**Background**

A university robotics workshop runs sample-return exercises in a sand field. Students need an eight-wheeled exploration rover with a five-axis arm that finds a cup and a battery block, picks them up and carries them to a base. The workshop has a lathe, a milling machine and hand tools. It will build two rovers a year.

**Goals**

- Drive at 0.4 m/s on level sand, climb a 10° sand slope and turn on the spot.
- Keep all eight wheels on the ground with a 50 mm stone under any one of them.
- Leave 150 mm free under the body on level, firm ground.
- Pick up 0.8 kg from the ground, at least 300 mm ahead of the front wheels.
- Grip both objects: a cup 80 mm across and 125 mm tall, and a block 40 mm thick.
- Carry the cup upright and covered. The hand may set it down up to 5 mm off centre.
- Repeat a pick-up and set-down every five minutes.
- Run for one hour on a charge, at a mean draw of 300 W.

**Constraints**

- Without the arm, at most 1,250 mm long and 1,000 mm wide, to pass the field's gate.
- At most 60 kg, so that four students can carry it.
- 24 V supply.
- A button on the rover and a radio command must each cut all drives. The arm must not sink when they do, and the computer must stay on.
- Dry, dusty sand must stay out of the wheel bearings.
- Students must be able to take a wheel or an arm drive off with hand tools.

# The design

**1. What the sand asks of the wheels**

I size for the full 60 kg: 589 N, or 74 N a wheel. With an assumed rolling resistance of 0.15, a 10° slope takes 589 × (sin 10° + 0.15 cos 10°) = 189 N. Over eight wheels at 112 mm radius that is 2.65 N m each. A 36 mm planetary gear motor rated at 3 N m, with 8 N m peak, covers it. At 50 rpm a 200 mm drum runs 0.52 m/s before slip.

Turning on the spot is harder. Dragging the wheels sideways at a friction of 0.6 takes 589 × 0.6 × 0.29 m = 102 N m. With the wheels 360 mm from the centre line, that is 4.0 N m a wheel, plus 1.2 N m of rolling. Short turns at 5.2 N m stay below the peak. Steering each wheel would avoid the drag, but adds eight drives and pivots, so I steer by side speeds.

**2. Eight wheels on uneven ground**

Fixed axles would lift wheels over a stone. Springs would let the body nod whenever the arm moves. I use one rocker a side with a two-wheel bogie at each end.

- Wheels on a bogie are 290 mm apart. A 50 mm stone under an inner wheel tilts the bogie 9.9° and the rocker 2.3° the other way: 12.2° between them.
- The stop allows 14°. There the two inner wheels' centres are 232 mm apart, and their grousers need 228 mm. The outer wheel may rise 30°.
- The arches are 20 mm aluminium 6061 plate, deep enough for bearing seats and threads.
- Each rocker turns on two 20 × 32 × 7 bearings, 43.5 mm apart. Standing, the outer one takes 294 × (360 − 207)/43.5 = 1.03 kN, against a static rating of about 2.3 kN.

A differential must hold the body at the rockers' mean angle. Bevel gears on the axle would have only 30 mm below its centre, above the battery. A see-saw bar ahead of it, with a link to each rocker, needs only plate, turned pieces, bearings and rod ends.

**3. A wheel with its motor inside**

Hung on the gearbox, a wheel would put 0.6 × 74 N × 0.112 m = 5 N m of tilt into an 8 mm shaft. Instead the motor sits in a fixed sleeve, and the hub runs round it on two 50 × 65 × 7 bearings 85 mm apart. A coupling with two flats carries only torque. A lip seal and an O-ring close the hub.

The tread is a 0.5 mm spring steel drum on two spoked rings, with eight 12 mm grousers. They slant 16°, mirrored from side to side so that their side pushes cancel.

**4. An arm that stays up without power**

The shoulder works hardest with the upper arm level, the forearm stretched to its stop and the hand tipped up about 35°. A block held at the fingertips is then 1,140 mm ahead of it. I estimate 1.5 kg for the upper arm, 1.4 kg for the forearm and 0.8 kg for wrist and hand. With the payload, the shoulder needs 9.81 × (1.5 × 0.25 + 1.4 × 0.72 + 0.8 × 1.02 + 0.8 × 1.14) = 30.5 N m.

The wheel's motor would need another 10:1 stage there, and a brake. A Tr10 × 2 screw has a lead angle of 4.0°, below the 5.7° of a 0.1 friction, so it locks itself. Shoulder, elbow and wrist pitch therefore get linear actuators.

| Axis | Needs | Has |
|---|---|---|
| Yaw, on a 10° slope | 5.6 N m | 12 N m, through 5:1 gears |
| Shoulder | 822 N at a 37.1 mm lever | 900 N |
| Elbow | 725 N at an 18 mm lever | 900 N |
| Wrist pitch | 2.1 N m | 6 N m |
| Wrist roll, axis level | 1.1 N m with the cup, 1.5 N m with a block at the fingertips | 1.5 N m, 4.5 N m peak |
| Grip | 7.8 N of friction | 21 N: two faces at 21 N and 0.5 |

Yaw turns on a 35 × 95 × 15 crossed roller bearing, and roll on a slim one. The pitch joints use 10 mm hardened shafts in 10 × 22 × 6 bearings. Each link is a pair of 28 × 25 mm carbon tubes; at the shoulder's moment a tube sees 15,250 N mm / 785 mm³ = 19 MPa.

**5. Holding a cup and a block**

Two geared fingers keep the grip central with one servo. Their jaws are curved for the cup and flat at the tips for the block, with rubber on both faces. On board, a dish with a 92 mm mouth catches an 80 mm cup up to 6 mm off centre. The lid's underside is 130 mm above the dish's floor, and a small servo turns it.

**6. A frame that opens**

A welded frame would need straightening before the axle and deck fit. I bolt 20 × 20 × 2 mm tube into two ladders, joined by four posts on M5 tie rods. Crush sleeves stop the screws from denting the rails. The top ladder, with axle and yaw drive, is built on the bench.

**7. Power, stop and cables**

- A 24 V, 15 Ah pack holds 360 Wh. Eight wheel motors at 1 A take 192 W; computer, radio and camera take 65 W.
- Stop button and radio contact lie in series with a contactor's coil. It feeds the three motor boards and the servos; the computer is fed ahead of it.
- Wheel cables run under the rockers, because the arm's tail passes 5 mm above one on its stop. They loop past each pivot.
- Arm cables pass through the yaw bearing and the carbon tubes.

**Making two a year**

No piece earns a mould or die.

- Plates: laser-cut, with seats and threads finished on the mill.
- Hubs, sleeves, pins and the arm's plugs: turned. Wheel bearing seats are cut in one chucking so that they line up.
- Rails, posts and angles: sawn and drilled.
- Tray, strap and camera bracket: laser-cut 5052; strap and bracket are then bent.
- Jaws, lid and tail hood: printed in PA12 powder.
- Gears: hobbed; the hand's are case-hardened.
- Tread drums: laser-cut, rolled and welded at the seam.
- Motor boards: four-layer FR4, etched and populated.
- The workshop turns, mills, saws and drills; the other work is ordered outside.
- Bought: motors, spindle drives, servos, bearings, seals, carbon tubes, rod ends, encoders and electronics.

**Assembly and service**

1. Bolt the lower ladder; fit tray, battery and electronics.
2. Build the upper ladder with axle, differential, yaw drive and cup holder, and draw it down on the posts.
3. Build each wheel on its sleeve, two to a bogie and two bogies to a rocker. Slide the rockers on and couple the links.
4. Bond the arm's plugs in a pin jig. Build wrist and hand first, then the forearm round the wrist and the upper arm round the forearm, and close the carrier's sides round the upper arm on the rover. Shim each pitch joint so that no screw clamps through the balls.
5. Lay the cables, set the encoder zeros and try the stop circuit.

A wheel comes off after its cap, pot, coupling, collar screws and circlip. An actuator's drive leaves its barrel as a cartridge held by four screws.

**Check against the brief**

- Length and width: met, 1,098 of 1,250 mm and 900 of 1,000 mm.
- Mass: met on estimate. The pieces add up to about 46 of 60 kg. To be weighed.
- Body clearance: met, at least 184 mm (150 asked) under the lowest screw ends, even with the drums themselves on the ground.
- 50 mm stone: met, 12.2° of 14°.
- Speed, slope and turning: met by calculation, with 0.52 m/s for 0.4, 2.65 of 3 N m on the slope and 5.2 of 8 N m in short turns; sand friction is to be tested.
- Pick-up: met, 366 mm (300 asked) ahead of the wheels with the upper arm 12° up and the forearm 72.5° down.
- 0.8 kg payload: met in that pick-up pose, where 24 N m at a 48.6 mm lever take about 500 N of the shoulder's 900 N. Not shown at full stretch: 78 N in hand is too little on estimated arm masses, so the arm must be weighed and the sum redone before release. The wrist's roll has no margin on its rated torque when it holds a block at the fingertips with its axis level; that pose needs a servo with a higher rating.
- Cup and block: met; the jaws fit the 80 mm cup, and close 4.4° of their 13.5° further onto the 40 mm block; the dish takes a 6 mm error, and the closed lid leaves 5 mm above the cup.
- Five-minute cycle: met. The spindles' 15% duty allows 45 s; a cycle needs about 12 s.
- 24 V, and one hour at 300 W: met, 300 of 360 Wh.
- Stop: met on level ground; the screws of shoulder, elbow and wrist pitch lock, and the computer stays on. On a side slope not met: only gear friction holds the yaw's 5.6 N m, so it may creep and let the arm sink. Before release its gear needs a brake that closes when the power is cut, since none fits below the motor, and a test.
- Sand sealing: to be tested.
- Hand tools and two a year: met, with hex keys, spanners and circlip pliers, and without moulds.

Weak spots I don't accept: the wheels have no brakes either, and their shorted motors creep on a steep slope. Before release, one wheel on each bogie needs a brake that closes when either stop cuts the power. None fits behind its motor as drawn, so that wheel's sleeve and hub pot must grow outward, within the 50 mm a side that the gate leaves. A stop also takes the power from roll and gripper, so a held load may turn or slip. The controller therefore carries loads with the roll axis upright, where their weight hardly turns it. Before release, the gripper needs a spring that keeps it closed on cup or block with at least 8 N a side, and that the servo with its 21 N can still overcome. None of these changes is in the model yet: it still has no brake on yaw or wheels, the shorter sleeves and hub pots, and a gripper without a spring.

Also open: a shock of three times the standing load puts 3.1 kN on a rocker's outer bearing, above its static rating. The rocker hub must grow to take a larger one, such as 20 × 37 × 9 with about 3.7 kN; until then drops must be taken slowly. The actuators' end stops have no buffers, so the controller slows each spindle over the last 5 mm before them; the blow at full speed, should that fail, is still to be worked out. The tail hood only covers its board and does not seal it, so the board needs a protective coating.

design.py (build123d, millimetres) builds the pieces and their assembly, and ends with product, the parts list, where each made piece names the folder of its shop programs. Part 1 of 5:

FILE: design.py
"""Eight-wheeled exploration rover with a five-axis arm. Millimetres and degrees; x forward, y to the left, z up."""

from collections import defaultdict
from math import acos, asin, atan2, cos, degrees, dist, hypot, pi, radians, sin, sqrt, tan

from build123d import *


# ---------------------------------------------------------------- standard sizes
PITCH = {2.5: 0.45, 3: 0.5, 4: 0.7, 5: 0.8, 6: 1, 8: 1.25, 10: 1.5}
CLEAR = {2.5: 2.9, 3: 3.4, 4: 4.5, 5: 5.5, 6: 6.6, 8: 9}
CAP_HEAD = {2.5: (4.5, 2), 3: (5.5, 2.5), 4: (7, 3), 5: (8.5, 4), 6: (10, 5)}  # ISO 4762: diameter, key
BUTTON_HEAD = {2.5: (4.7, 1.4, 1.5), 3: (5.7, 1.65, 2), 4: (7.6, 2.2, 2.5), 5: (9.5, 2.75, 3), 6: (10.5, 3.3, 4), 8: (14, 4.4, 5)}  # ISO 7380
SUNK_HEAD = 2.24  # ISO 10642: head over thread diameter
LEAD, SEAT_LEAD = 0.5, 0.3  # lead-in chamfers: on turned pieces, and at the reamed holes of plates
GLUE_GAP = 0.1
PRESS = 0.02  # outer rings, dowels and bushes are pressed into seats that are so much under size
SLIP = 0.03  # shafts and pilots that are slid in are so much under size
END_PLAY = 0.1  # at each bearing of a pair
SHAFT_SHORT = 0.25  # at each end, so that the end washers clamp what is on a shaft
SHIM = (10, 16, 1)  # DIN 988: made up to 0.2 to 1.8, in steps of 0.05, to suit the measured plates, so that no screw clamps through a bearing's balls
LOCK_NUT = {3: (5.5, 2.4, 4), 5: (8, 4.7, 6.2)}  # ISO 10511: flats, their height, overall height

# ---------------------------------------------------------------- wheel (z runs outward from the bogie's outer face)
DRUM_D, DRUM_W, DRUM_T, DRUM_Z = 200, 100, 0.5, 28
DRUM_SEAM = 7  # degrees past a lug
GROUSERS, GROUSER_LEG, GROUSER_T, GROUSER_L, GROUSER_HOLE = 8, 12, 1.5, 105, 7.5
GROUSER_SLANT = 16  # against the axle, mirrored from side to side
RING_T, RING_INSET, RING_PLAY, RIM_W, LUG_W, LUG_H = 5, 1, 0.2, 4.5, 18, 3
SEAT_W, SEAT_PLAY = 9, 0.6  # flat seats on the rings stand through the drum and carry the grousers
SPOKE_W, SPOKE_SWEEP, FLANGE_D = 2.5, 34, 100  # wire spokes and hub flange are cut in one with the rim
RING_Z = (DRUM_Z + RING_INSET, DRUM_Z + DRUM_W - RING_INSET - RING_T)
RING_HALF = (RING_Z[1] - RING_Z[0]) / 2
GROUSER_OFFSET = RING_HALF * tan(radians(GROUSER_SLANT))  # of its screws, round the drum from its middle
HUB_D, HUB_PILOT, HUB_PCD, HUB_SCREWS = 86, 69, 76, 8
HUB_LAND, HUB_RELIEF, HUB_SHOULDER = 13, 81, 62  # each bearing is pressed in against a shoulder
HUB_Z = (RING_Z[0], RING_Z[1] + RING_T)
WHEEL_BEARING = (50, 65, 7)  # 6810
LIP_H, LIP_BORE = 3, 60
WHEEL_BEARING_Z = (HUB_Z[0] + LIP_H, HUB_Z[1] - LIP_H - WHEEL_BEARING[2])
COLLAR_D, COLLAR_T, COLLAR_HOLE, COLLAR_PCD, COLLAR_HOLES = 98, 9, 3, 89, 16
SEAL_D, SEAL_W = 62, 7
POT_BORE, CAP_Z, CAP_T = 68, 161, 4
CAP_SPIGOT, CAP_RING = 6, (65, 2)
SLEEVE_RECESS, SLEEVE_BORE, SLEEVE_WAIST, SLEEVE_SHOULDER, SLEEVE_PCD, SLEEVE_SCREWS = 2, 36.5, 42, 54, 43, 8
SLEEVE_SHOULDER_W, SLEEVE_LAND = 3, 1  # the seats run on so far past their bearings
CIRCLIP_GROOVE, CIRCLIP_T, CIRCLIP_BACK, CIRCLIP_LUG, CIRCLIP_GAP, CIRCLIP_HOLE = (47, 2.15), 2, 5.1, (5, 6.9), 6.3, 2.5  # DIN 471 50 x 2
SLEEVE_TRACK, SLEEVE_SEAT = 49.9, 49.98  # the seal's track before it is hard anodised; the masked bearing seats (g6)
MOTOR_FACE, SLEEVE_END = 127, 4
COUPLING_D, COUPLING_Z, DOG_W, DOG_H, COUPLING_SCREW = 20, 135, 13, 6, 6
MOTOR_D, MOTOR_GEARBOX, MOTOR_CAN, MOTOR_ENCODER = 36, 39.5, 57, 14  # catalogue gear motor
MOTOR_SHAFT, MOTOR_SHAFT_L, MOTOR_FLAT, MOTOR_FLAT_L, MOTOR_BOSS, MOTOR_PCD = 8, 20, 3, 15, 22, 28
MOTOR_L = MOTOR_GEARBOX + MOTOR_CAN + MOTOR_ENCODER

# ---------------------------------------------------------------- rockers and bogies (x along, y up, z outward)
ARCH_T, ROCKER_Y, BOGIE_Y = 20, 236, 262  # inner faces
ROCKER_SPAN, ROCKER_DROP, ROCKER_HALF, ROCKER_END = 290, 88, (27, 15), 23
ROCKER_HOLES = [(40, 24), (72, 24), (103, 23), (132, 21), (158, 19), (181, 17), (205, 15), (226, 14), (245, 12)]  # x, diameter
STUD_HOLE, STUD_DROP = ROCKER_HOLES[6], 2  # it lies under the centre line, so that the stud clears the top rail
BOGIE_SPAN, BOGIE_DROP, BOGIE_HALF, BOGIE_END = 145, 138, (27, 13), 28
BOGIE_HOLES = [(38, 22), (70, 22), (97, 20), (117, 17), (131, 14)]
CABLE_HOLE, CABLE_BUNG = 16, (4.8, 16.4, 10)  # the motor's plug passes the hole, and a split bung closes it
TIE_W, TIE_T = 3.6, 1.2
ROCKER_RISE, ROCKER_SWING = 16, 17.6  # one rocker's front rises so far when the other's has sunk to its stop
BOGIE_INNER, BOGIE_OUTER = 14, 30  # rise of a bogie's middle and end wheel; the first keeps the two middle wheels' grousers apart
BOGIE_SWING, BOGIE_BIAS = (BOGIE_OUTER + BOGIE_INNER) / 2, (BOGIE_OUTER - BOGIE_INNER) / 2
PIN_BEARING = (17, 30, 7, 32.5, 1.5)  # F6903: bore, outside, width, flange and its width
BOGIE_HUB_Y, BOGIE_HUB_PCD, BOGIE_HUB_SCREWS = 215, 39, 6  # its inboard face
BOGIE_HUB_PILOT, BOGIE_HUB_BORE = 4, 26
PIN_FLANGE, PIN_FLANGE_T, PIN_PILOT, PIN_BORE, PIN_PCD, PIN_SCREWS = 50, 4, 18, 10, 32, 8
PIN_STOP_D, PIN_STOP_R, PIN_NOTCH_ANGLE = 6, 22, 45
PIN_CAP, PIN_RECESS = (22, 3), (SHIM[0], 4)  # the cap keeps the bogie on; its spigot centres it, and its shim, in the pin's end
AXLE_BEARING = (20, 32, 7, 35, 1.5)  # F6804
ROCKER_HUB_D, ROCKER_HUB_NOSE, ROCKER_HUB_Y, ROCKER_PCD, ROCKER_SCREWS = 54, 37, 205, 44, 6
AXLE_D, AXLE_STOP_D, AXLE_STOP_R = 22, 8, 24
AXLE_FLAT, AXLE_SPACER = (16, 12, 1), (30, 23.5, 1.5)  # a set screw's seat; a spacer's outside, and its nose on the inner ring
BLOCK_W, BLOCK_DEEP, BLOCK_SCREW = 52, 36, 19
STUD_D, STUD_NECK, STUD_Y = 18, 11, 148  # the last is the middle of its ball

# ---------------------------------------------------------------- frame (z from the rocker axle)
TUBE, TUBE_WALL = 20, 2
CRUSH_SLEEVE, CRUSH_SEAT = (8.05, 17.9), 8  # pressed in through one wall of a rail, against the other, at each screw
POST_INSERT_T, POST_PLAY = 5, 0.2  # an insert in each end centres a post on its tie rod
RAIL_PLUG_T = 5  # closes each end of a side rail, flush
FRAME_FRONT, FRAME_REAR, FRAME_HALF, FRAME_TOP, FRAME_BOTTOM = 305, -365, 200, 42, -134
INNER_HALF = FRAME_HALF - TUBE
RAIL_Y = FRAME_HALF - TUBE / 2
END_X = (FRAME_REAR + TUBE / 2, FRAME_FRONT - TUBE / 2)
TOP_Z, FLOOR_Z = FRAME_TOP - TUBE / 2, FRAME_BOTTOM + TUBE / 2
POST_L = FRAME_TOP - FRAME_BOTTOM - 2 * TUBE
POST_HOLE, POST_HOLES_X, POST_HOLES_Y = 3, (42, 92), (68, 118)
DECK_X, FLOOR_X = (30, 170), (-150, 20)  # cross rails
TOP_RAILS = [(END_X[0], 1), (DECK_X[0], 1), (DECK_X[1], -1), (END_X[1], -1)]  # x, and the side on which its corner angles lie
FLOOR_RAILS = [(END_X[0], 1), (FLOOR_X[0], 1), (FLOOR_X[1], 1), (END_X[1], -1)]
ANGLE_LEG, ANGLE_T, ANGLE_HOLE = 40, 5, 28
TRAY_T, TRAY_SCREW_Y, TRAY_TIE, TRAY_TIE_SPAN = 2, 105, (-30, 170), 12
TRAY_Z = FRAME_BOTTOM + TUBE + TRAY_T
HANGER_T, HANGER_PITCH, HANGER_FOOT = 5, 30, 17
SHAFT_D = 10
ARM_BEARING = (10, 22, 6, 25, 1.5)  # F6900
BAR_X, BAR_T, BAR_HALF, BAR_RISE = 202, 10, 157, 23  # differential bar
BAR_HUB_D, BAR_HUB_X = 28, (190, 300)  # a bearing at each end takes the wrench of the leaning links
BAR_FLANGE, BAR_PCD, BAR_BLEND = (48, 4), 38, 20
BALL_SPACER = 2
ROD_END = {5: (8, 6, 18, 11.11, 33, 20), 10: (14, 10.5, 28, 19.05, 48, 29)}  # ball width, eye width, eye, ball, length, thread
LINK_X = BAR_X - BALL_SPACER - ROD_END[5][0] / 2
LINK_SLEEVE = (10, 33)

# ---------------------------------------------------------------- equipment: size and place on the tray
BATTERY, BATTERY_AT, BATTERY_PLAY = (150, 170, 82), (-47, 0), 0.8
STRAP_W, STRAP_T, STRAP_FOOT, STRAP_PAD, PAD_SQUEEZE = 40, 1.5, 22, 5, 1.5
STOP_FOOT, STOP_H, STOP_T, STOP_L = 20, 15, 2, 80  # low enough to lift the battery over, under the axle
CLINCH_NUT, STANDOFF_D = (7.9, 2, 5.4, 0.9), 4.2  # M4: body and shank, diameter and height; M3
UNITS = {"Computer": ((150, 150, 50), (-258, 0)), "Computer converter": ((74, 60, 30), (-300, 135)), "Servo converter": ((74, 60, 30), (-195, 135)),
         "Radio": ((100, 66, 28), (-265, -135)), "Inertial sensor": ((40, 40, 16), (185, 45)), "Fuse block": ((84, 50, 34), (112, -20)),
         "Contactor": ((56, 44, 52), (-80, -136)), "Main fuse": ((44, 26, 22), (82, 25)), "Servo fuses": ((40, 30, 22), (-112, 152)),
         "Equipment fuses": ((50, 40, 22), (-150, -142))}
UNIT_INSET = 7
BOARD, BOARD_HOLES, BOARD_SPACER = (100, 80, 1.6), (90, 70), 6
BOARD_AT = [(105, -112), (50, 127)]  # the left one's plugs clear the yaw motor
BOARD_CHANNELS, BOARD_SUPPLY, BOARD_STOP, BOARD_BUS, BOARD_AUX = (-28.5, -9.5, 9.5, 28.5), -25, -1, 12, 28  # sockets along the two long edges
BOARD_SOCKET = (31, -4.32)  # first row of pins from the middle, and the peg from that row
BOARD_INLET = 13.2  # pins of the XT30 supply plug, from the edge
PANEL_W, PANEL_T, PANEL_STOP, PANEL_SWITCH, PANEL_SOCKET = 150, 3, (0, -22), (-48, -22), (48, -22)
CAMERA, CAMERA_X, CAMERA_Z = (62, 284, 40), 256, -86
CAMERA_BRACKET, CAMERA_SCREW = (44, 15, 13, 20, 40, 1.5), 8  # half width, upright, half top, foot, depth, thickness

# ---------------------------------------------------------------- cup holder
DISH_AT, DISH_D, DISH_H, DISH_FLOOR, DISH_PCD = (355, 150), 94, 26, 5, 50
DISH_MOUTH, DISH_BORE, DISH_FLARE = 92, 83, 12  # the funnel catches a cup that comes down 6 off centre
DISH_SIDE_SCREW = (-60, 8)  # heading and height
SHELF_T, SHELF_SCREW_Y, SHELF_GUSSET = 5, (110, 166), (38, 58, 8)
MAST, MAST_H, MAST_AT = 18, 100, (413, 155)
MAST_GUSSET, MAST_GUSSET_SCREWS = (22, 62, 3), (12, 42)
LID_BRACKET = (22, 45, 3)
LID_D, LID_AXIS, LID_T, LID_RIM = 90, 33, 2, 9
MINI_SERVO, MINI_AXIS, MINI_SCREWS, MINI_SHAFT, MINI_SHAFT_L = (35, 15, 29), 9, (-6.5, 22), 5, 15
MINI_FLAT, LID_HORN_T = 2, 8
LID_HORN, LID_HORN_PLAY = (4.5, 9.5, 3), 0.15  # hub radius, arm and tip radius; it sits on the shaft's flat and is bonded into the lid's hub

# ---------------------------------------------------------------- arm base
YAW_X, YAW_POSE, YAW_SWING = 100, 53, 95  # each way from straight ahead: the tail stays clear of the differential and of the cup
DOWEL_D, YAW_STOP_R = 5, 58  # one dowel under the carrier meets two in the deck
DECK_T, DECK_Y, DECK_SCREW_Y = 8, (-64, 96), (-55, 85)
YAW_SEAT, YAW_POST_D, DECK_RELIEF = 2, 10, 74  # bearing and posts lie so deep in bored seats, which set the gears' centres and the encoder's gap
YAW_SEAL, YAW_SKIRT, YAW_GAP = (55, 63, 5), 72, 1  # a lip seal, flush with the deck, under a skirt of the turntable that sheds the sand
YAW_BEARING, YAW_PCD, YAW_SPLIT = (35, 95, 15), (45, 83), 66  # catalogue crossed roller bearing
YAW_TEETH, YAW_MODULE, YAW_GEAR_T, YAW_GEAR_HUB, YAW_CABLE_BORE = (100, 20), 1, 8, 56, 28
YAW_CENTRES = sum(YAW_TEETH) * YAW_MODULE / 2
YAW_PLATE_Z, YAW_PLATE_T = 14, 4
YAW_RING, YAW_READER_R = (60, 10, 4), 36  # absolute encoder under the gear: diameter, height, flange
YAW_POSTS = [(-27, 4), (27, 4), (0, 27)]
TURNTABLE_D, CARRIER_Z, CARRIER_FLOOR_T = 54.9, 56, 8  # the first is the seal's track before it is hard anodised
PLATE_T, CARRIER_HALF = 6, 57  # carrier sides, cranks and cheeks; the carrier's inner face
CARRIER_FLOOR, CARRIER_SCREWS = (-100, 76), (-88, -35, 18, 66)
SHOULDER, TAIL_PIN = (33, 161), (-385, 86)
CARRIER_OUTLINE = [(76, 56), (76, 73), (48, 101), (49, 161), (30, 178), (-385, 103), (-409, 89), (-399, 56)]
CARRIER_WINDOWS = [[(-21, 155), (-72, 76), (22, 76)], [(-36, 154), (-118, 139), (-118, 84), (-81, 84)], [(-174, 128), (-224, 119), (-224, 103), (-188, 103)]]
CARRIER_STAYS = [(-145, 142), (-210, 64)]
PAN, PAN_T, PAN_SCREWS = (-399, -130), 2, (-388, -304, -142)
HOOD_OUTLINE, HOOD_WALL, HOOD_SKIRT = [(-366, 128), (-335, 149), (-226, 137)], 2.5, 14
HOOD_SCREWS, HOOD_SEAM_Z, HOOD_SEAM = [(-333, 131), (-240, 121)], 125.5, 0.8
HOOD_CABLE_Y, HOOD_CABLE_Z, HOOD_SLOT = (-30, -20, 12, 26, -1), 122, 7  # open below, so that the hood lifts off the plugged leads
LEAD_TIES, LEAD_OUT, LEAD_PITCH = [(-193, 88), (-372, 100.7)], 4.5, 4  # the red and white pair, tied to the carrier's side
LEAD_TIE_SPAN, LEAD_TIE_HOLE = 10, 4.5
ARM_BOARD_AT = (-300, 121)
BOARD_RAIL, BOARD_RAIL_PITCH, BOARD_RAIL_DROP = (20, 15, 2, 84), 50, 10  # angle: shelf, leg, wall, length

# ---------------------------------------------------------------- arm links (x along the link, z along the joint axes)
UPPER_ARM, FOREARM, FOREARM_RISE, FOREARM_ROOT = 495, 480, 38, 72
SHOULDER_POSE, ELBOW_POSE = 48, -96.5
SHOULDER_RANGE, ELBOW_RANGE, WRIST_RANGE = (-48, 62), (-70, 72), (-27, 103)  # from the pose; each ends short of its lever's dead centre
ARM_TUBE, UPPER_HALF, FORE_HALF = (28, 25), 39, 29
PLUG_FLATS, PLUG_TAIL, PLUG_SPIGOT, PLUG_SCREW, PLUG_DOWEL = 22, 13, 30, 18, 30
ROOT_PLUG, EYE_PLUG = (36, 39, 57), (9, 14.5, 30)  # from the joint's axis: where the bore begins, the flats end and the tube begins
ROOT_HEAD, EYE_HEAD = ROOT_PLUG[2], EYE_PLUG[2]
PLUG_BORE, SPACER_D, STAY_D, PIN_HOLE = (19, 22), 13, 12, 5.1
PLUG_WAY, PLUG_WAY_FLOOR, PLUG_WAY_END = 12, 6.5, 2  # an open way past the shaft breaks into the bore; the window passes a lead's plug
CRANK_R, CRANK_ANGLE = 65, -140
ELBOW_PIN, WRIST_ANCHOR, WRIST_PIN = (71, 10), (50, 95), (58, -3)
ELBOW_KNEE, ELBOW_BLEND = (28, 38), 30
CRANK_HALF = UPPER_HALF - PLUG_FLATS / 2 - PLATE_T
ELBOW_HALF = FORE_HALF - PLUG_FLATS / 2 - PLATE_T
WRIST_HALF = 8.5
ENCODER_RING, READER, READER_R, READER_PITCH = (24, 8.5), (10, 16, 6), 18, 10
READER_PACKER = 3  # brings the elbow's reader in line with its ring, which lies outside the bearing
READER_ANGLE = {"shoulder": 200, "elbow": 54, "wrist": -45}
BARREL_TUBE, ROD_TUBE = (36, 33), (16, 13)
ROD_PLAY = 0.1  # the rods are ground so much under the bore of their ISO 3547 bushes
# Threads of the rear and front rod ends, barrel's end, rod, drive face and spindle
ACTUATORS = {"Shoulder": (10, 10, 325, 194, 159, 146), "Elbow": (10, 5, 405, 240, 172, 172.5), "Wrist": (5, 5, 350, 200, 162, 145.5)}
EYE_SEAT = {10: 32, 5: 22}  # from a rod end's ball to the face that it is screwed into
END_CAP_L, END_CAP_RIM, END_CAP_SCREW = 19, 4, 14
END_CAP_CABLE, END_CAP_SLIT = (13.3, 6), 4.2  # the lead is laid in from the side, and a split sleeve closes the hole
BARREL_SCREWS, BARREL_HOLE = (45, 135, 225, 315), 4.1  # on the diagonals their heads stay within the barrel's width
GUIDE_L, GUIDE_BUSH, ROD_PLUG_HEAD, ROD_PLUG_SPIGOT = 20, (18, 15), {10: 12, 5: 3}, 15
SPINDLE_DRIVE, SPINDLE, SPINDLE_PCD, SPINDLE_BOSS, DRIVE_COLLAR_T = (32, 100), (10, 2), 24, 16, 15
DRIVE_COLLAR_SCREW = 4
GUIDE_ROD, GUIDE_ROD_PCD, GUIDE_ROD_SEATS = 5, 24, (6.5, 5)  # two rods keep the nut from turning; depth in collar and guide
NUT_FLANGE, NUT_NOSE = (32, 5), 15
SPINDLE_STOP, SPINDLE_TAP = (12, 3), (4, 11)  # a disc, screwed to the spindle's tip inside the rod, meets the nut's nose and ends the stroke

# ---------------------------------------------------------------- wrist and hand (x forward from the roll axis, z up from the top plate)
ROLL_X, WRIST_DROP, WRIST_BASE_T, HAND_DROP = 8, 27, 4, 75
ROLL_SERVO, ROLL_SERVO_Y, ROLL_SCREWS = (32, 54, 27), 3, [(x, y) for x in (-9, 9) for y in (-20, 25)]
HORN_D, HORN_T, HORN_GAP, HORN_PCD, ROLL_SPACER_BORE = 22, 5, 1, 15, 8
ROLL_BEARING, ROLL_SPLIT = (20, 31, 5), 25.5  # slim crossed roller bearing
ROLL_HOUSING_D, ROLL_HOUSING_T, ROLL_LIP, ROLL_SHOULDER = 37, 8, 28, 23
WRIST_BASE_SCREW = 11
HAND_T, HAND_GAP, GUSSET_T, GUSSET_Y = 3, 52, 6, 14.5
GUSSET_X, GUSSET_TOP_SCREWS, GUSSET_FOOT_SCREW = (-21, 17), (-13, 11), 10
FINGER_X, GRIP_TEETH, GRIP_MODULE, GRIP_GEAR_T, GRIP_PINION_ANGLE = 47, (45, 17), 0.8, 7, 222
GRIP_SERVO, GRIP_AXIS, GRIP_SCREWS = (40, 20, 34), 10, [(x, y) for x in (-6.5, 23.5) for y in (-6.5, 6.5)]
GRIP_SHAFT, GRIP_HEX = 8, 6  # the servo's shaft, and the hexagon on its end
GRIP_SOCKET, GRIP_HEX_CORNER = 6.05, 0.5  # the pinion's hexagon has room to move in the quench
FINGER_Y = GRIP_TEETH[0] * GRIP_MODULE / 2
FINGER_PIN, FINGER_PIN_SEAT, FINGER_GEAR_SCREW = 5, 1.5, 11
FINGER_BUSH = (7, 5)  # dry bush in each case-hardened gear
CUP_X, JAW_R, JAW_W, JAW_TIP, JAW_TIP_H, JAW_POSTS = 62, 41, 13, 124, 30, (255, 293)
JAW_POST_R = JAW_R + JAW_W - 3  # leaves 6 of wall between a post's seat and a pad's recess
FINGER_PLAY, JAW_PLAY = 0.5, 0.4
JAW_H = HAND_GAP - 2 - GRIP_GEAR_T - 2 * HAND_T - FINGER_PLAY
PAD, CUP_PAD, CUP_PAD_ANGLES = (31, 30, 2), (12, 34, 2), (246, 288)  # rubber faces for the block and for the cup
CUP_D, BLOCK_T = 80, 40
GRIP_RANGE = (-13.5, 20)

UP, DOWN = (0, 0, 1), (0, 0, -1)
BASE = (Align.CENTER, Align.CENTER, Align.MIN)


# ================================================================ features
def polar(r, angle, centre=(0, 0)):
    return (centre[0] + r * cos(radians(angle)), centre[1] + r * sin(radians(angle)))


def tight(d):
    return round(d - PRESS, 2)


def seat(bearing):
    """The smallest bearings have play for only half the press."""
    return round(bearing[1] - PRESS / (2 if bearing == ARM_BEARING else 1), 2)


def circle_of(pcd, count, start=0):
    return [polar(pcd / 2, start + 360 / count * k) for k in range(count)]


def at_z(points, z):
    return [(x, y, z) for x, y in points]


def turn(profile):
    """Revolves a half section of (diameter, z) corners about z."""
    with BuildSketch(Plane.XZ) as half:
        Polygon(*[(d / 2, z) for d, z in profile], align=None)
    revolve(half.sketch, axis=Axis.Z)


def bush(bore, outside, z0, z1, edge=LEAD):
    """Half section of a ring or rod with broken outer edges."""
    return [(bore, z0), (outside - 2 * edge, z0), (outside, z0 + edge), (outside, z1 - edge), (outside - 2 * edge, z1), (bore, z1)]


def drill(points, d, depth, along=DOWN):
    with Locations(*[Plane(p, z_dir=along).location for p in points]):
        Cylinder(d / 2, depth, align=BASE, mode=Mode.SUBTRACT)


def tap(points, m, depth, along=DOWN):
    """Blind thread, with the core hole three pitches deeper."""
    drill(points, m, depth, along)
    drill(points, round(m - PITCH[m] + 0.001, 2), depth + 3 * PITCH[m], along)


def countersink(points, m, depth, along=DOWN):
    drill(points, CLEAR[m], depth, along)
    with Locations(*[Plane(p, z_dir=along).location for p in points]):
        Cone(SUNK_HEAD * m / 2, m / 2, (SUNK_HEAD - 1) * m / 2, align=BASE, mode=Mode.SUBTRACT)


def lead_in(points, d, along=DOWN):
    with Locations(*[Plane(p, z_dir=along).location for p in points]):
        Cone(d / 2 + SEAT_LEAD, d / 2, SEAT_LEAD, align=BASE, mode=Mode.SUBTRACT)


def lead_ins(points, d, thickness=PLATE_T):
    """At both faces of a plate that serves on either side."""
    lead_in(at_z(points, thickness), d)
    lead_in(at_z(points, 0), d, UP)


def round_barrel(d, z):
    """Where the screws through a barrel meet the diameter d, each with its way in."""
    return [((*polar(d / 2, a), z), (*polar(-1, a), 0)) for a in BARREL_SCREWS]


def pierce(points, d):
    with Locations(*points):
        Circle(d / 2, mode=Mode.SUBTRACT)


def lever(a, ra, b, rb):
    """Two round ends and their common tangents."""
    heading, spread = degrees(atan2(b[1] - a[1], b[0] - a[0])), degrees(acos((ra - rb) / dist(a, b)))
    Polygon(polar(ra, heading - spread, a), polar(rb, heading - spread, b), polar(rb, heading + spread, b), polar(ra, heading + spread, a), align=None)
    for centre, r in ((a, ra), (b, rb)):
        with Locations(centre):
            Circle(r)


def rounded(corners, r):
    """A polygon with round corners, as a face."""
    with BuildSketch(mode=Mode.PRIVATE) as shape:
        Polygon(*corners, align=None)
        fillet(shape.vertices(), r)
    return shape.sketch


def gear_outline(module, teeth, backlash=0.1):
    """Involute teeth at 20 degrees, the first on +x."""
    pitch_r, pressure = module * teeth / 2, radians(20)
    base_r, tip_r, root_r = pitch_r * cos(pressure), pitch_r + module, pitch_r - 1.25 * module
    involute = lambda r: tan(acos(min(base_r / r, 1))) - acos(min(base_r / r, 1))
    half = lambda r: degrees((pi * module / 2 - backlash) / (2 * pitch_r) + involute(pitch_r) - involute(r))
    foot_r, edges = max(base_r, root_r), []
    for k in range(teeth):
        mid = 360 / teeth * k
        for side in (-1, 1):
            edges.append(Edge.make_three_point_arc(*[polar(r, mid + side * half(r)) for r in (foot_r, (foot_r + tip_r) / 2, tip_r)]))
            if foot_r > root_r:
                edges.append(Edge.make_line(*[polar(r, mid + side * half(r)) for r in (root_r, foot_r)]))
        edges.append(Edge.make_line(polar(tip_r, mid - half(tip_r)), polar(tip_r, mid + half(tip_r))))
        edges.append(Edge.make_line(polar(root_r, mid + half(root_r)), polar(root_r, mid + 360 / teeth - half(root_r))))
    return Face(Wire(edges))


def arch_y(span, drop, x):
    """Height of an arch's centre line, a circle through its pivot and both ends."""
    r = (span**2 + drop**2) / (2 * drop)
    return sqrt(r * r - x * x) - r


def arch_point(span, drop, share, out=0):
    """The point at a share of the way from pivot to end, and so far outside the centre line."""
    r = (span**2 + drop**2) / (2 * drop)
    return polar(r + out, 90 - share * 2 * degrees(atan2(drop, span)), (0, -r))


def arch(span, drop, half, end_r):
    with BuildSketch(mode=Mode.PRIVATE) as outline:
        with BuildLine():
            for side in (1, -1):
                ThreePointArc(*[arch_point(span, drop, share, side * half[abs(share)]) for share in (-1, 0, 1)])
            for share in (-1, 1):
                Line(arch_point(span, drop, share, half[1]), arch_point(span, drop, share, -half[1]))
        make_face()
        with Locations((span, -drop), (-span, -drop)):
            Circle(end_r)
        fillet(outline.vertices().filter_by(lambda v: abs(dist((abs(v.X), v.Y), (span, -drop)) - end_r) < 0.01 and v.Y > -drop + 1 or abs(v.X) < span - 1 and abs(v.X) > span - end_r - 1), 12)
    return outline.sketch


def stop_notch(pin_d, pin_r, swing, heading, z, depth):
    """A notch in a rim whose radial flanks meet a stop pin at the ends of the swing."""
    with BuildSketch(Plane.XY.offset(z)) as notch:
        with BuildLine():
            path = CenterArc((0, 0), pin_r, heading - swing, 2 * swing, mode=Mode.PRIVATE)
        SlotArc(path, pin_d + 0.1)
        for side in (-1, 1):
            with Locations(Rot(0, 0, heading + side * swing) * Pos(pin_r + 5, 0)):
                Rectangle(10, pin_d + 0.1)
        Polygon(*[polar(r, heading + a) for r, a in ((pin_r, -swing), (pin_r + 10, -swing), (pin_r + 12, 0), (pin_r + 10, swing), (pin_r, swing), (pin_r, 0))], align=None)
    extrude(notch.sketch, depth, mode=Mode.SUBTRACT)


def hat(corners, thickness, width):
    """A strip bent through the corners of its middle line (x, z), with an inside radius of one thickness."""
    with BuildSketch(Plane.XZ) as section:
        with BuildLine():
            FilletPolyline(*corners, radius=1.5 * thickness)
        trace(line_width=thickness)
    extrude(section.sketch, width / 2, both=True)


def square_tube(length):
    """Frame tube along z from 0."""
    with BuildSketch() as section:
        Rectangle(TUBE, TUBE)
        Rectangle(TUBE - 2 * TUBE_WALL, TUBE - 2 * TUBE_WALL, mode=Mode.SUBTRACT)
    extrude(section.sketch, length)


def angle_bar(w, h, wall, length):
    with BuildSketch() as section:
        Polygon((0, 0), (w, 0), (w, wall), (wall, wall), (wall, h), (0, h), align=None)
    extrude(section.sketch, length)


def make_ring(bore, outside, length, edge=0):
    with BuildPart() as ring:
        turn(bush(bore, outside, 0, length, edge) if edge else [(bore, 0), (outside, 0), (outside, length), (bore, length)])
    return ring.part


def make_shaft(length, d=SHAFT_D, m=5, depth=12):
    """Ground shaft, tapped at both ends."""
    with BuildPart() as shaft:
        turn(bush(0, d, 0, length, 0.3))
        tap([(0, 0, length)], m, depth)
        tap([(0, 0, 0)], m, depth, UP)
    return shaft.part


# ================================================================ wheel
NOTCH_DEPTH = RING_INSET + RING_T + 0.2
LUGS = [360 / GROUSERS * (k + 0.5) for k in range(GROUSERS)]
DRUM_HOLES = [((lug - LUGS[0] - DRUM_SEAM) % 360, DRUM_W / 2 + end * RING_HALF) for lug in LUGS for end in (-1, 1)]  # angle from the seam, z


def drum_notches(hand):
    """For each grouser seat: the edge of the drum (-1 or 1), and the angles of its notch's flanks."""
    flanks = [degrees(asin((GROUSER_OFFSET + side * (SEAT_W / 2 + SEAT_PLAY)) / (DRUM_D / 2 - DRUM_T / 2))) for side in (-1, 1)]
    return [(end, *sorted(360 / GROUSERS * (k + 0.5) - DRUM_SEAM - hand * end * a for a in flanks)) for end in (-1, 1) for k in range(GROUSERS)]


def make_tread_drum(hand):
    """hand: 1 for the right side, -1 for the left."""
    with BuildPart() as drum:
        Cylinder(DRUM_D / 2, DRUM_W, align=BASE)
        Cylinder(DRUM_D / 2 - DRUM_T, DRUM_W, align=BASE, mode=Mode.SUBTRACT)
        for end, start, stop in drum_notches(hand):
            with BuildSketch(Plane.XY.offset(DRUM_W * (end > 0))):
                Polygon((0, 0), polar(DRUM_D, start), polar(DRUM_D, stop), align=None)
            extrude(amount=-end * NOTCH_DEPTH, mode=Mode.SUBTRACT)
        for angle, z in DRUM_HOLES:
            drill([(*polar(DRUM_D / 2, angle), z)], CLEAR[2.5], 2 * DRUM_T, (*polar(-1, angle), 0))
    return drum.part


def make_spoked_ring():
    outer = DRUM_D / 2 - DRUM_T - RING_PLAY / 2
    with BuildPart() as ring:
        with BuildSketch():
            Circle(outer)
            Circle(outer - RIM_W, mode=Mode.SUBTRACT)
            Circle(FLANGE_D / 2)
            with PolarLocations(outer - RIM_W - LUG_H / 2, GROUSERS, 180 / GROUSERS):
                Rectangle(LUG_H + 1, LUG_W)
            for k, lug in enumerate(LUGS):
                lever(polar(outer - RIM_W - 1, lug), SPOKE_W / 2, polar(FLANGE_D / 2 - 2, lug + (-1) ** k * SPOKE_SWEEP), SPOKE_W / 2)
                with Locations(Rot(0, 0, 360 / GROUSERS * k) * Pos(DRUM_D / 2 - RIM_W / 2, GROUSER_OFFSET)):
                    Rectangle(RIM_W, SEAT_W)
            with PolarLocations(FLANGE_D / 2, GROUSERS // 2, 360 / GROUSERS):  # fills the corner under each pair of crossed spokes
                Circle(4.8)
            pierce([(0, 0)], HUB_PILOT + 0.2)
            pierce(circle_of(HUB_PCD, HUB_SCREWS), CLEAR[3])
        extrude(amount=RING_T)
        for k in range(GROUSERS):  # square to each grouser's foot
            station = 360 / GROUSERS * k
            drill([(*polar(GROUSER_OFFSET, station + 90, polar(DRUM_D / 2, station)), RING_T / 2)], 2.5, RIM_W + 4, (*polar(-1, station), 0))
        for lug in LUGS:
            tap([(*polar(outer, lug), RING_T / 2)], 2.5, 5.2, (*polar(-1, lug), 0))
    return ring.part


def make_grouser():
    with BuildPart() as grouser:
        angle_bar(GROUSER_LEG, GROUSER_LEG, GROUSER_T, GROUSER_L)
        drill([(GROUSER_HOLE, 0, GROUSER_L / 2 + end * hypot(RING_HALF, GROUSER_OFFSET)) for end in (-1, 1)], CLEAR[2.5], GROUSER_T, (0, 1, 0))
    return grouser.part


def make_wheel_hub():
    (z0, z1), bore = HUB_Z, seat(WHEEL_BEARING)
    a, b = z0 + RING_T, z1 - RING_T
    inboard, outboard = WHEEL_BEARING_Z[0] + WHEEL_BEARING[2], WHEEL_BEARING_Z[1]
    with BuildPart() as hub:
        turn([(bore + 1, z0), (HUB_PILOT - 1, z0), (HUB_PILOT, z0 + LEAD), (HUB_PILOT, a), (HUB_D, a), (HUB_D, b), (HUB_PILOT, b), (HUB_PILOT, z1 - LEAD), (HUB_PILOT - 1, z1),
              (bore + 1, z1), (bore, z1 - LEAD), (bore, outboard), (HUB_SHOULDER, outboard), (HUB_SHOULDER, b - HUB_LAND), (HUB_RELIEF, b - HUB_LAND),
              (HUB_RELIEF, a + HUB_LAND), (HUB_SHOULDER, a + HUB_LAND), (HUB_SHOULDER, inboard), (bore, inboard), (bore, z0 + LEAD)])
        tap(at_z(circle_of(HUB_PCD, HUB_SCREWS), b), 3, 9.5)
        tap(at_z(circle_of(HUB_PCD, HUB_SCREWS), a), 3, 9.5, UP)
    return hub.part


def make_hub_collar():
    z1, lip = HUB_Z[0], seat(WHEEL_BEARING) - 0.05
    z0, tip = z1 - COLLAR_T, z1 + LIP_H - END_PLAY
    with BuildPart() as collar:
        turn([(SEAL_D + 1, z0), (COLLAR_D - 1, z0), (COLLAR_D, z0 + LEAD), (COLLAR_D, z1), (lip, z1), (lip, tip - LEAD), (lip - 1, tip), (LIP_BORE, tip),
              (LIP_BORE, z0 + SEAL_W), (SEAL_D, z0 + SEAL_W), (SEAL_D, z0 + LEAD)])
        drill(at_z(circle_of(HUB_PCD, HUB_SCREWS), z1), CLEAR[3], COLLAR_T)
        drill(at_z(circle_of(COLLAR_PCD, COLLAR_HOLES, 180 / COLLAR_HOLES), z1), COLLAR_HOLE, COLLAR_T)
    return collar.part


def make_hub_pot():
    z0, tip, lip = HUB_Z[1], HUB_Z[1] - LIP_H + END_PLAY, seat(WHEEL_BEARING) - 0.05
    with BuildPart() as pot:
        turn([(HUB_SHOULDER, tip), (lip - 1, tip), (lip, tip + LEAD), (lip, z0), (HUB_D, z0), (HUB_D, CAP_Z), (POT_BORE + 2, CAP_Z), (POT_BORE, CAP_Z - 1),
              (POT_BORE, z0 + 3), (HUB_SHOULDER, z0 + 3)])
        drill(at_z(circle_of(HUB_PCD, HUB_SCREWS), CAP_Z), CLEAR[3], CAP_Z - z0)
    return pot.part


CAP_GROOVE = (CAP_Z - 4.6, CAP_Z - 1.6)


def make_hub_cap():
    z0, top, spigot = CAP_Z - CAP_SPIGOT, CAP_Z + CAP_T, POT_BORE - 0.1
    with BuildPart() as cap:
        turn([(0, z0), (spigot - 0.6, z0), (spigot, z0 + 0.3), (spigot, CAP_GROOVE[0]), (CAP_RING[0], CAP_GROOVE[0]), (CAP_RING[0], CAP_GROOVE[1]), (spigot, CAP_GROOVE[1]), (spigot, CAP_Z),
              (HUB_D, CAP_Z), (HUB_D, top - LEAD), (HUB_D - 1, top), (0, top)])
        drill(at_z(circle_of(HUB_PCD, HUB_SCREWS), top), CLEAR[3], CAP_T)
        with BuildSketch(Plane.XY.offset(z0)):  # takes the coupling's dog
            SlotOverall(COUPLING_D + DOG_W, DOG_W + 0.2)
        extrude(amount=CAP_SPIGOT, mode=Mode.SUBTRACT)
    return cap.part


CIRCLIP_FLANK = WHEEL_BEARING_Z[1] + WHEEL_BEARING[2] + END_PLAY + CIRCLIP_T


def make_motor_sleeve():
    """The wheel slides on from outboard with both its bearings, up to the shoulder; a circlip keeps it there."""
    journal, track, z0, z1 = SLEEVE_SEAT, SLEEVE_TRACK, -SLEEVE_RECESS, MOTOR_FACE + SLEEVE_END
    shoulder, back = WHEEL_BEARING_Z[0], WHEEL_BEARING_Z[0] - SLEEVE_SHOULDER_W
    a, b = shoulder + WHEEL_BEARING[2] + SLEEVE_LAND, WHEEL_BEARING_Z[1] - SLEEVE_LAND
    groove, flank = CIRCLIP_GROOVE[0], CIRCLIP_FLANK - CIRCLIP_GROOVE[1]
    with BuildPart() as sleeve:
        turn([(SLEEVE_BORE + 1, z0), (track - 1, z0), (track, z0 + LEAD), (track, back), (SLEEVE_SHOULDER, back), (SLEEVE_SHOULDER, shoulder), (journal, shoulder),
              (journal, a - LEAD), (journal - 1, a), (SLEEVE_WAIST, a), (SLEEVE_WAIST, b), (journal - 1, b), (journal, b + LEAD),
              (journal, flank), (groove, flank), (groove, CIRCLIP_FLANK), (journal, CIRCLIP_FLANK), (journal, z1 - LEAD), (journal - 1, z1),
              (MOTOR_BOSS + 0.1, z1), (MOTOR_BOSS + 0.1, MOTOR_FACE), (SLEEVE_BORE, MOTOR_FACE), (SLEEVE_BORE, z0 + LEAD)])
        tap(at_z(circle_of(SLEEVE_PCD, SLEEVE_SCREWS), z0), 3, 9, UP)
        drill(at_z(circle_of(MOTOR_PCD, 4, 45), z1), CLEAR[3], SLEEVE_END)
    return sleeve.part


COUPLING_L = CAP_Z - 0.5 - COUPLING_Z


def make_wheel_coupling():
    with BuildPart() as coupling:
        turn(bush(MOTOR_SHAFT, COUPLING_D, 0, COUPLING_L))
        with Locations(*[(0, side * (DOG_W + COUPLING_D) / 2, COUPLING_L - DOG_H) for side in (-1, 1)]):
            Box(COUPLING_D, COUPLING_D, DOG_H, align=BASE, mode=Mode.SUBTRACT)
        drill([(COUPLING_D / 2, 0, COUPLING_SCREW)], 5, COUPLING_D / 2, (-1, 0, 0))
    return coupling.part


# ================================================================ rockers, bogies and differential
BOGIE_ENDS = [(side * BOGIE_SPAN, -BOGIE_DROP) for side in (-1, 1)]
ROCKER_ENDS = [(side * ROCKER_SPAN, -ROCKER_DROP) for side in (-1, 1)]
PIN_NOTCH_HEADING = (PIN_NOTCH_ANGLE, 180 - PIN_NOTCH_ANGLE)
PIN_STOP_HEADING = (PIN_NOTCH_HEADING[0] - BOGIE_BIAS, PIN_NOTCH_HEADING[1] + BOGIE_BIAS)
PIN_STOPS = [polar(PIN_STOP_R, heading, end) for heading, end in zip(PIN_STOP_HEADING, ROCKER_ENDS)]
STUD_AT = (STUD_HOLE[0], arch_y(ROCKER_SPAN, ROCKER_DROP, STUD_HOLE[0]) - STUD_DROP)
ROCKER_FACE, BOGIE_FACE = ROCKER_Y + ARCH_T, BOGIE_Y + ARCH_T
PIN_COUNTERBORE = (6, 3.5)


def make_bogie_arch():
    with BuildPart() as bogie:
        with BuildSketch():
            add(arch(BOGIE_SPAN, BOGIE_DROP, BOGIE_HALF, BOGIE_END))
            for x, d in BOGIE_HOLES:
                pierce([(side * x, arch_y(BOGIE_SPAN, BOGIE_DROP, x)) for side in (-1, 1)], d)
            pierce([(0, 0)], PIN_PILOT)
            pierce(circle_of(PIN_PCD, PIN_SCREWS), CLEAR[3])
            pierce(BOGIE_ENDS, CABLE_HOLE)
            pierce([(x + u, y + v) for x, y in BOGIE_ENDS for u, v in circle_of(SLEEVE_PCD, SLEEVE_SCREWS)], CLEAR[3])
        extrude(amount=ARCH_T)
        drill(at_z(BOGIE_ENDS, ARCH_T), WHEEL_BEARING[0], SLEEVE_RECESS)
        drill(at_z(circle_of(PIN_PCD, PIN_SCREWS), ARCH_T), *PIN_COUNTERBORE)
    return bogie.part


def bogie_hub_screws(heading=0, end=(0, 0)):
    """Two of them straddle the stop pin."""
    return [(end[0] + x, end[1] + y) for x, y in circle_of(BOGIE_HUB_PCD, BOGIE_HUB_SCREWS, heading + 180 / BOGIE_HUB_SCREWS)]


def make_rocker_arch():
    with BuildPart() as rocker:
        with BuildSketch():
            add(arch(ROCKER_SPAN, ROCKER_DROP, ROCKER_HALF, ROCKER_END))
            for x, d in ROCKER_HOLES:
                pierce([(side * x, STUD_AT[1] if x == STUD_AT[0] else arch_y(ROCKER_SPAN, ROCKER_DROP, x)) for side in (-1, 1)], d)
            pierce([(0, 0)], ROCKER_HUB_NOSE)
            pierce(circle_of(ROCKER_PCD, ROCKER_SCREWS), CLEAR[3])
            pierce(ROCKER_ENDS, seat(PIN_BEARING))
            pierce(PIN_STOPS, tight(PIN_STOP_D))
        extrude(amount=ARCH_T)
        lead_in(at_z(ROCKER_ENDS, ARCH_T), seat(PIN_BEARING))
        lead_in(at_z(PIN_STOPS, ARCH_T), tight(PIN_STOP_D))
        for heading, end in zip(PIN_STOP_HEADING, ROCKER_ENDS):
            tap(at_z(bogie_hub_screws(heading, end), 0), 3, 10, UP)
    return rocker.part


def make_bogie_hub():
    """z from its inboard face."""
    d, bore, face, pilot = 2 * ROCKER_END, seat(PIN_BEARING), ROCKER_Y - BOGIE_HUB_Y, seat(PIN_BEARING) - SLIP
    end, floor = face + BOGIE_HUB_PILOT, face - BOGIE_HUB_PILOT
    with BuildPart() as hub:
        turn([(bore + 2 * SEAT_LEAD, 0), (d - 1, 0), (d, LEAD), (d, face), (pilot, face), (pilot, end - LEAD), (pilot - 1, end), (BOGIE_HUB_BORE, end), (BOGIE_HUB_BORE, floor),
              (bore, floor), (bore, SEAT_LEAD)])
        drill(at_z(bogie_hub_screws(), face), CLEAR[3], face)
    return hub.part


PIN_CAP_Y = BOGIE_HUB_Y - PIN_BEARING[4] - END_PLAY
PIN_END = PIN_CAP_Y + SHIM[2] - BOGIE_Y


def make_bogie_pin():
    """z from the bogie's inner face."""
    d, shoulder, pilot = PIN_BEARING[0], ROCKER_FACE + PIN_BEARING[4] - BOGIE_Y, PIN_PILOT - 0.03
    with BuildPart() as pin:
        turn([(0, PIN_END), (d - 1, PIN_END), (d, PIN_END + LEAD), (d, shoulder), (d + 4, shoulder), (d + 4, -PIN_FLANGE_T), (PIN_FLANGE, -PIN_FLANGE_T), (PIN_FLANGE, 0), (pilot, 0),
              (pilot, ARCH_T - LEAD), (pilot - 1, ARCH_T), (PIN_BORE, ARCH_T), (PIN_BORE, 0), (0, 0)])
        drill([(0, 0, PIN_END)], *PIN_RECESS, UP)
        tap([(0, 0, PIN_END + PIN_RECESS[1])], 6, 14, UP)
        drill(at_z(circle_of(PIN_PCD, PIN_SCREWS), 0), 3, PIN_FLANGE_T)
        stop_notch(PIN_STOP_D, PIN_STOP_R, BOGIE_SWING, 0, -PIN_FLANGE_T, PIN_FLANGE_T)
    return pin.part


def make_pin_cap():
    """Its face toward the bearing lies on z = 0."""
    (d, t), spigot, end = PIN_CAP, PIN_RECESS[0] - 0.05, PIN_RECESS[1]
    with BuildPart() as cap:
        turn([(CLEAR[6], -t), (d - 1, -t), (d, LEAD - t), (d, 0), (spigot, 0), (spigot, end - LEAD), (spigot - 1, end), (CLEAR[6], end)])
    return cap.part


ROCKER_HUB_END = ROCKER_FACE - AXLE_BEARING[4] - 2
AXLE_STOP_DEPTH = 8

def make_rocker_hub():
    """z from its inboard face."""
    bore, face, end, nose = seat(AXLE_BEARING), ROCKER_Y - ROCKER_HUB_Y, ROCKER_HUB_END - ROCKER_HUB_Y, ROCKER_HUB_NOSE - 0.03
    with BuildPart() as hub:
        turn([(bore + 0.6, 0), (ROCKER_HUB_D - 1, 0), (ROCKER_HUB_D, LEAD), (ROCKER_HUB_D, face), (nose, face), (nose, end - LEAD), (nose - 1, end), (bore + 0.6, end), (bore, end - 0.3), (bore, 0.3)])
        tap(at_z(circle_of(ROCKER_PCD, ROCKER_SCREWS), face), 3, 12)
        stop_notch(AXLE_STOP_D, AXLE_STOP_R, ROCKER_SWING, -90, 0, AXLE_STOP_DEPTH)
    return hub.part


AXLE_HALF, AXLE_SHOULDER, AXLE_FLAT_X = ROCKER_HUB_END + AXLE_BEARING[4] + END_PLAY, FRAME_HALF - SHAFT_SHORT, AXLE_D / 2 - AXLE_FLAT[2]


def make_rocker_axle():
    d = AXLE_BEARING[0]
    half = [(AXLE_D, AXLE_SHOULDER), (d, AXLE_SHOULDER), (d, AXLE_HALF - LEAD), (d - 1, AXLE_HALF), (0, AXLE_HALF)]
    with BuildPart() as axle:
        turn([(d, -z) for d, z in reversed(half)] + half)
        tap([(0, 0, AXLE_HALF)], 8, 17)
        tap([(0, 0, -AXLE_HALF)], 8, 17, UP)
        with BuildSketch(Plane.YZ.offset(AXLE_FLAT_X)):
            with Locations((0, -RAIL_Y), (0, RAIL_Y)):
                SlotOverall(*AXLE_FLAT[:2], rotation=90)
        extrude(amount=AXLE_D, mode=Mode.SUBTRACT)
    return axle.part


def make_axle_spacer():
    """Passes side loads from a rocker's bearing to the axle block; its back is faced to suit the frame's width."""
    (d, nose, nose_l), bore, length = AXLE_SPACER, AXLE_BEARING[0] + 0.1, ROCKER_HUB_Y - AXLE_BEARING[4] - FRAME_HALF
    with BuildPart() as spacer:
        turn([(bore, 0), (d, 0), (d, length - nose_l), (nose, length - nose_l), (nose, length), (bore, length)])
    return spacer.part


def make_axle_block():
    top = FRAME_TOP - TUBE
    with BuildPart() as block:
        with BuildSketch():
            add(rounded([(-BLOCK_W / 2, top), (-BLOCK_W / 2, -12), (-10, -BLOCK_DEEP), (10, -BLOCK_DEEP), (BLOCK_W / 2, -12), (BLOCK_W / 2, top)], 2))
            pierce([(0, 0)], AXLE_D + 0.1)
            pierce([(0, -AXLE_STOP_R)], tight(AXLE_STOP_D))
        extrude(amount=TUBE)
        tap([(side * BLOCK_SCREW, top, TUBE / 2) for side in (-1, 1)], 5, 12, (0, -1, 0))
        drill([(BLOCK_W / 2, 0, TUBE / 2)], 6, BLOCK_W / 2 - 4, (-1, 0, 0))
    return block.part


STUD_TIP = STUD_Y + ROD_END[5][0] / 2 - ROCKER_Y


def make_rocker_stud():
    """z from the rocker's inner face."""
    d, end = STUD_HOLE[1] - 0.03, ARCH_T - 0.5
    with BuildPart() as stud:
        turn([(0, STUD_TIP), (7.5, STUD_TIP), (7.5, STUD_TIP + 3), (STUD_NECK, STUD_TIP + 6), (STUD_NECK, FRAME_HALF + 2 - ROCKER_Y), (STUD_D, FRAME_HALF + 8 - ROCKER_Y), (STUD_D, 0), (d, 0), (d, end - LEAD), (d - 1, end), (0, end)])
        tap([(0, 0, STUD_TIP)], 5, 14, UP)
        tap([(0, 0, end)], 6, 13)
    return stud.part


BAR_SCREWS = circle_of(BAR_PCD, 4, 45)


def make_differential_bar():
    with BuildPart() as bar:
        with BuildSketch() as outline:
            for side in (-1, 1):
                lever((0, 0), 18, (side * BAR_HALF, BAR_RISE), 8)
            Circle(BAR_FLANGE[0] / 2)
            fillet(outline.vertices().filter_by(lambda v: abs(v.X) < BAR_FLANGE[0]), BAR_BLEND)
            pierce([(0, 0)], BAR_HUB_D)
            pierce(BAR_SCREWS, 4)
            pierce([(side * BAR_HALF, BAR_RISE) for side in (-1, 1)], 5)
        extrude(amount=BAR_T)
    return bar.part


def make_bar_hub():
    """z from its rear end; the flange lies on the bar's front."""
    bore, pilot, face, end = seat(ARM_BEARING), BAR_HUB_D - SLIP, BAR_X + BAR_T - BAR_HUB_X[0], BAR_HUB_X[1] - BAR_HUB_X[0]
    d, back = BAR_FLANGE[0], face + BAR_FLANGE[1]
    with BuildPart() as hub:
        turn([(bore, 0), (pilot - 1, 0), (pilot, LEAD), (pilot, face), (d, face), (d, back), (BAR_HUB_D + 2, back), (BAR_HUB_D, back + 1), (BAR_HUB_D, end - LEAD), (BAR_HUB_D - 1, end), (bore, end)])
        lead_ins([(0, 0)], bore, end)
        drill(at_z(BAR_SCREWS, back), CLEAR[4], BAR_FLANGE[1])
    return hub.part


def make_hanger():
    wide = HANGER_PITCH / 2 + 14
    with BuildPart() as hanger:
        with BuildSketch():
            for side in (-1, 1):
                lever((0, 0), HANGER_FOOT, (side * (wide - 8), FRAME_TOP - 9), 8)
            Polygon((0, 0), (wide - 8, FRAME_TOP - 9), (wide - 8, FRAME_TOP - 1), (8 - wide, FRAME_TOP - 1), (8 - wide, FRAME_TOP - 9), align=None)
            pierce([(0, 0)], SHAFT_D)
            pierce([(-HANGER_PITCH / 2, TOP_Z), (HANGER_PITCH / 2, TOP_Z)], CLEAR[5])
        extrude(amount=HANGER_T)
    return hanger.part


BAR_AXLE_X = DECK_X[1] + TUBE / 2 + HANGER_T


def tie_at(span, drop, half, hole, side=1):
    """Where a cable tie leaves a hole of an arch: that point, the heading from it to the arch's back (side 1) or underside (-1), and how far that is."""
    (x, d), r, crown = hole, (span**2 + drop**2) / (2 * drop), side * half[0]
    heading, (u, v) = degrees(acos(x / r)), arch_point(span, drop, 1, side * half[1])
    edge = (u * u + (crown - v) ** 2) / (2 * (crown - v))  # radius of that edge
    offset = crown - edge + r
    reach = offset * sin(radians(heading)) + sqrt(edge**2 - (offset * cos(radians(heading))) ** 2)
    foot = r + side * sqrt(d * d - TIE_W**2) / 2
    return polar(foot, heading, (0, -r)), heading + 90 * (1 - side), side * (reach - foot)


# ================================================================ frame (rails run along z; y is up)
def angle_screws(rails):
    return [x + side * (TUBE / 2 + ANGLE_HOLE) for x, side in rails]


def across(stations, d):
    drill([(TUBE / 2, 0, z) for z in stations], d, TUBE, (-1, 0, 0))


def upright(stations, d):
    drill([(0, TUBE / 2, z) for z in stations], d, TUBE, (0, -1, 0))


def sleeve_holes(level, plumb, side=1):
    """Screw holes, with a crush sleeve's seat in the wall at +x, or in the upper (side 1) or lower one."""
    across(level, CLEAR[5])
    upright(plumb, CLEAR[5])
    drill([(TUBE / 2, 0, z) for z in level], CRUSH_SEAT, TUBE_WALL, (-1, 0, 0))
    drill([(0, side * TUBE / 2, z) for z in plumb], CRUSH_SEAT, TUBE_WALL, (0, -side, 0))


def make_side_rail(rails, bolts, side):
    with BuildPart() as rail:
        square_tube(FRAME_FRONT - FRAME_REAR)
        sleeve_holes([x - FRAME_REAR for x in angle_screws(rails)], [x - FRAME_REAR for x in (*END_X, *bolts)], side)
    return rail.part


def make_top_side_rail():
    return make_side_rail(TOP_RAILS, (-BLOCK_SCREW, BLOCK_SCREW), 1)


def make_bottom_side_rail():
    return make_side_rail(FLOOR_RAILS, (), -1)


def make_cross_rail(bolts):
    with BuildPart() as rail:
        square_tube(2 * INNER_HALF)
        sleeve_holes([ANGLE_HOLE, 2 * INNER_HALF - ANGLE_HOLE, *[INNER_HALF + y for y in HANGER_Y]], [INNER_HALF + y for y in bolts])
    return rail.part


HANGER_Y = (-HANGER_PITCH / 2, HANGER_PITCH / 2)
CROSS_RAILS = {"Top end rail": SHELF_SCREW_Y, "Deck rail": DECK_SCREW_Y, "Floor rail": (-TRAY_SCREW_Y, TRAY_SCREW_Y)}  # their upright holes


def make_frame_post():
    with BuildPart() as post:
        square_tube(POST_L)
        across(POST_HOLES_X, POST_HOLE)
        upright(POST_HOLES_Y, POST_HOLE)
    return post.part


def make_post_insert():
    side = TUBE - 2 * TUBE_WALL - POST_PLAY
    with BuildPart() as insert:
        with BuildSketch():
            RectangleRounded(side, side, 1)
            pierce([(0, 0)], PIN_HOLE)
        extrude(amount=POST_INSERT_T)
        lead_ins([(0, 0)], PIN_HOLE, POST_INSERT_T)
    return insert.part


def make_rail_plug():
    side = TUBE - 2 * (TUBE_WALL + GLUE_GAP)
    with BuildPart() as plug:
        with BuildSketch():
            RectangleRounded(side, side, 0.5)
        extrude(amount=RAIL_PLUG_T)
    return plug.part


def make_corner_angle():
    with BuildPart() as angle:
        angle_bar(ANGLE_LEG, ANGLE_LEG, ANGLE_T, TUBE)
        drill([(ANGLE_HOLE, 0, TUBE / 2)], 5, ANGLE_T, (0, 1, 0))
        drill([(0, ANGLE_HOLE, TUBE / 2)], 5, ANGLE_T, (1, 0, 0))
    return angle.part


def unit_screws(size, at=(0, 0)):
    """Two screws on a diagonal."""
    return [(at[0] + side * (size[0] / 2 - UNIT_INSET), at[1] + side * (size[1] / 2 - UNIT_INSET)) for side in (-1, 1)]


def board_screws(at=(0, 0)):
    return [(at[0] + i * BOARD_HOLES[0] / 2, at[1] + j * BOARD_HOLES[1] / 2) for i in (-1, 1) for j in (-1, 1)]


TRAY_SCREWS = [(x, side * TRAY_SCREW_Y) for x, _ in FLOOR_RAILS for side in (-1, 1)]
STRAP_HALF = BATTERY[1] / 2 + STRAP_T / 2 + BATTERY_PLAY
STRAP_SCREWS = [(BATTERY_AT[0], BATTERY_AT[1] + side * (STRAP_HALF + STRAP_FOOT - 8)) for side in (-1, 1)]
STOP_HOLE, STOP_PITCH = 12, 56
STOP_SCREWS = [(BATTERY_AT[0] + i * (BATTERY[0] / 2 + BATTERY_PLAY + STOP_HOLE), BATTERY_AT[1] + j * STOP_PITCH / 2) for i in (-1, 1) for j in (-1, 1)]
BRACKET_SCREW_Y = CAMERA_BRACKET[0] + CAMERA_BRACKET[3] - 8


def make_tray():
    with BuildPart() as tray:
        with BuildSketch():
            with Locations((sum(END_X) / 2, 0)):
                Rectangle(FRAME_FRONT - FRAME_REAR - 2, 2 * FRAME_HALF - 2)
            with Locations(*[(x, side * RAIL_Y) for x in END_X for side in (-1, 1)]):
                Rectangle(TUBE + 2 * POST_PLAY, TUBE + 2 * POST_PLAY, mode=Mode.SUBTRACT)  # holds the posts square
            with Locations(*[(TRAY_TIE[0], side * TRAY_TIE[1] + k * (TRAY_TIE_SPAN / 2 + TIE_T)) for side in (-1, 1) for k in (-1, 1)]):
                Rectangle(TIE_W + 1.4, 2 * TIE_T, mode=Mode.SUBTRACT)
            with Locations(*[(polar(hypot(*STUD_AT), degrees(atan2(STUD_AT[1], STUD_AT[0])) - ROCKER_SWING)[0], side * STUD_Y) for side in (-1, 1)]):
                SlotOverall(28, 16, mode=Mode.SUBTRACT)  # a link's eye dips in here
            pierce(TRAY_SCREWS, CLEAR[5])
            pierce([(CAMERA_X, side * BRACKET_SCREW_Y) for side in (-1, 1)] + [p for size, at in UNITS.values() for p in unit_screws(size, at)], CLEAR[4])
            pierce(STRAP_SCREWS + STOP_SCREWS, CLINCH_NUT[2])
            pierce([p for at in BOARD_AT for p in board_screws(at)], STANDOFF_D)
        extrude(amount=TRAY_T)
    return tray.part


def strap_corners():
    top, foot = BATTERY[2] + STRAP_PAD - PAD_SQUEEZE + STRAP_T / 2, STRAP_T / 2
    half = [(STRAP_HALF, top), (STRAP_HALF, foot), (STRAP_HALF + STRAP_FOOT, foot)]
    return [(-x, z) for x, z in reversed(half)] + half
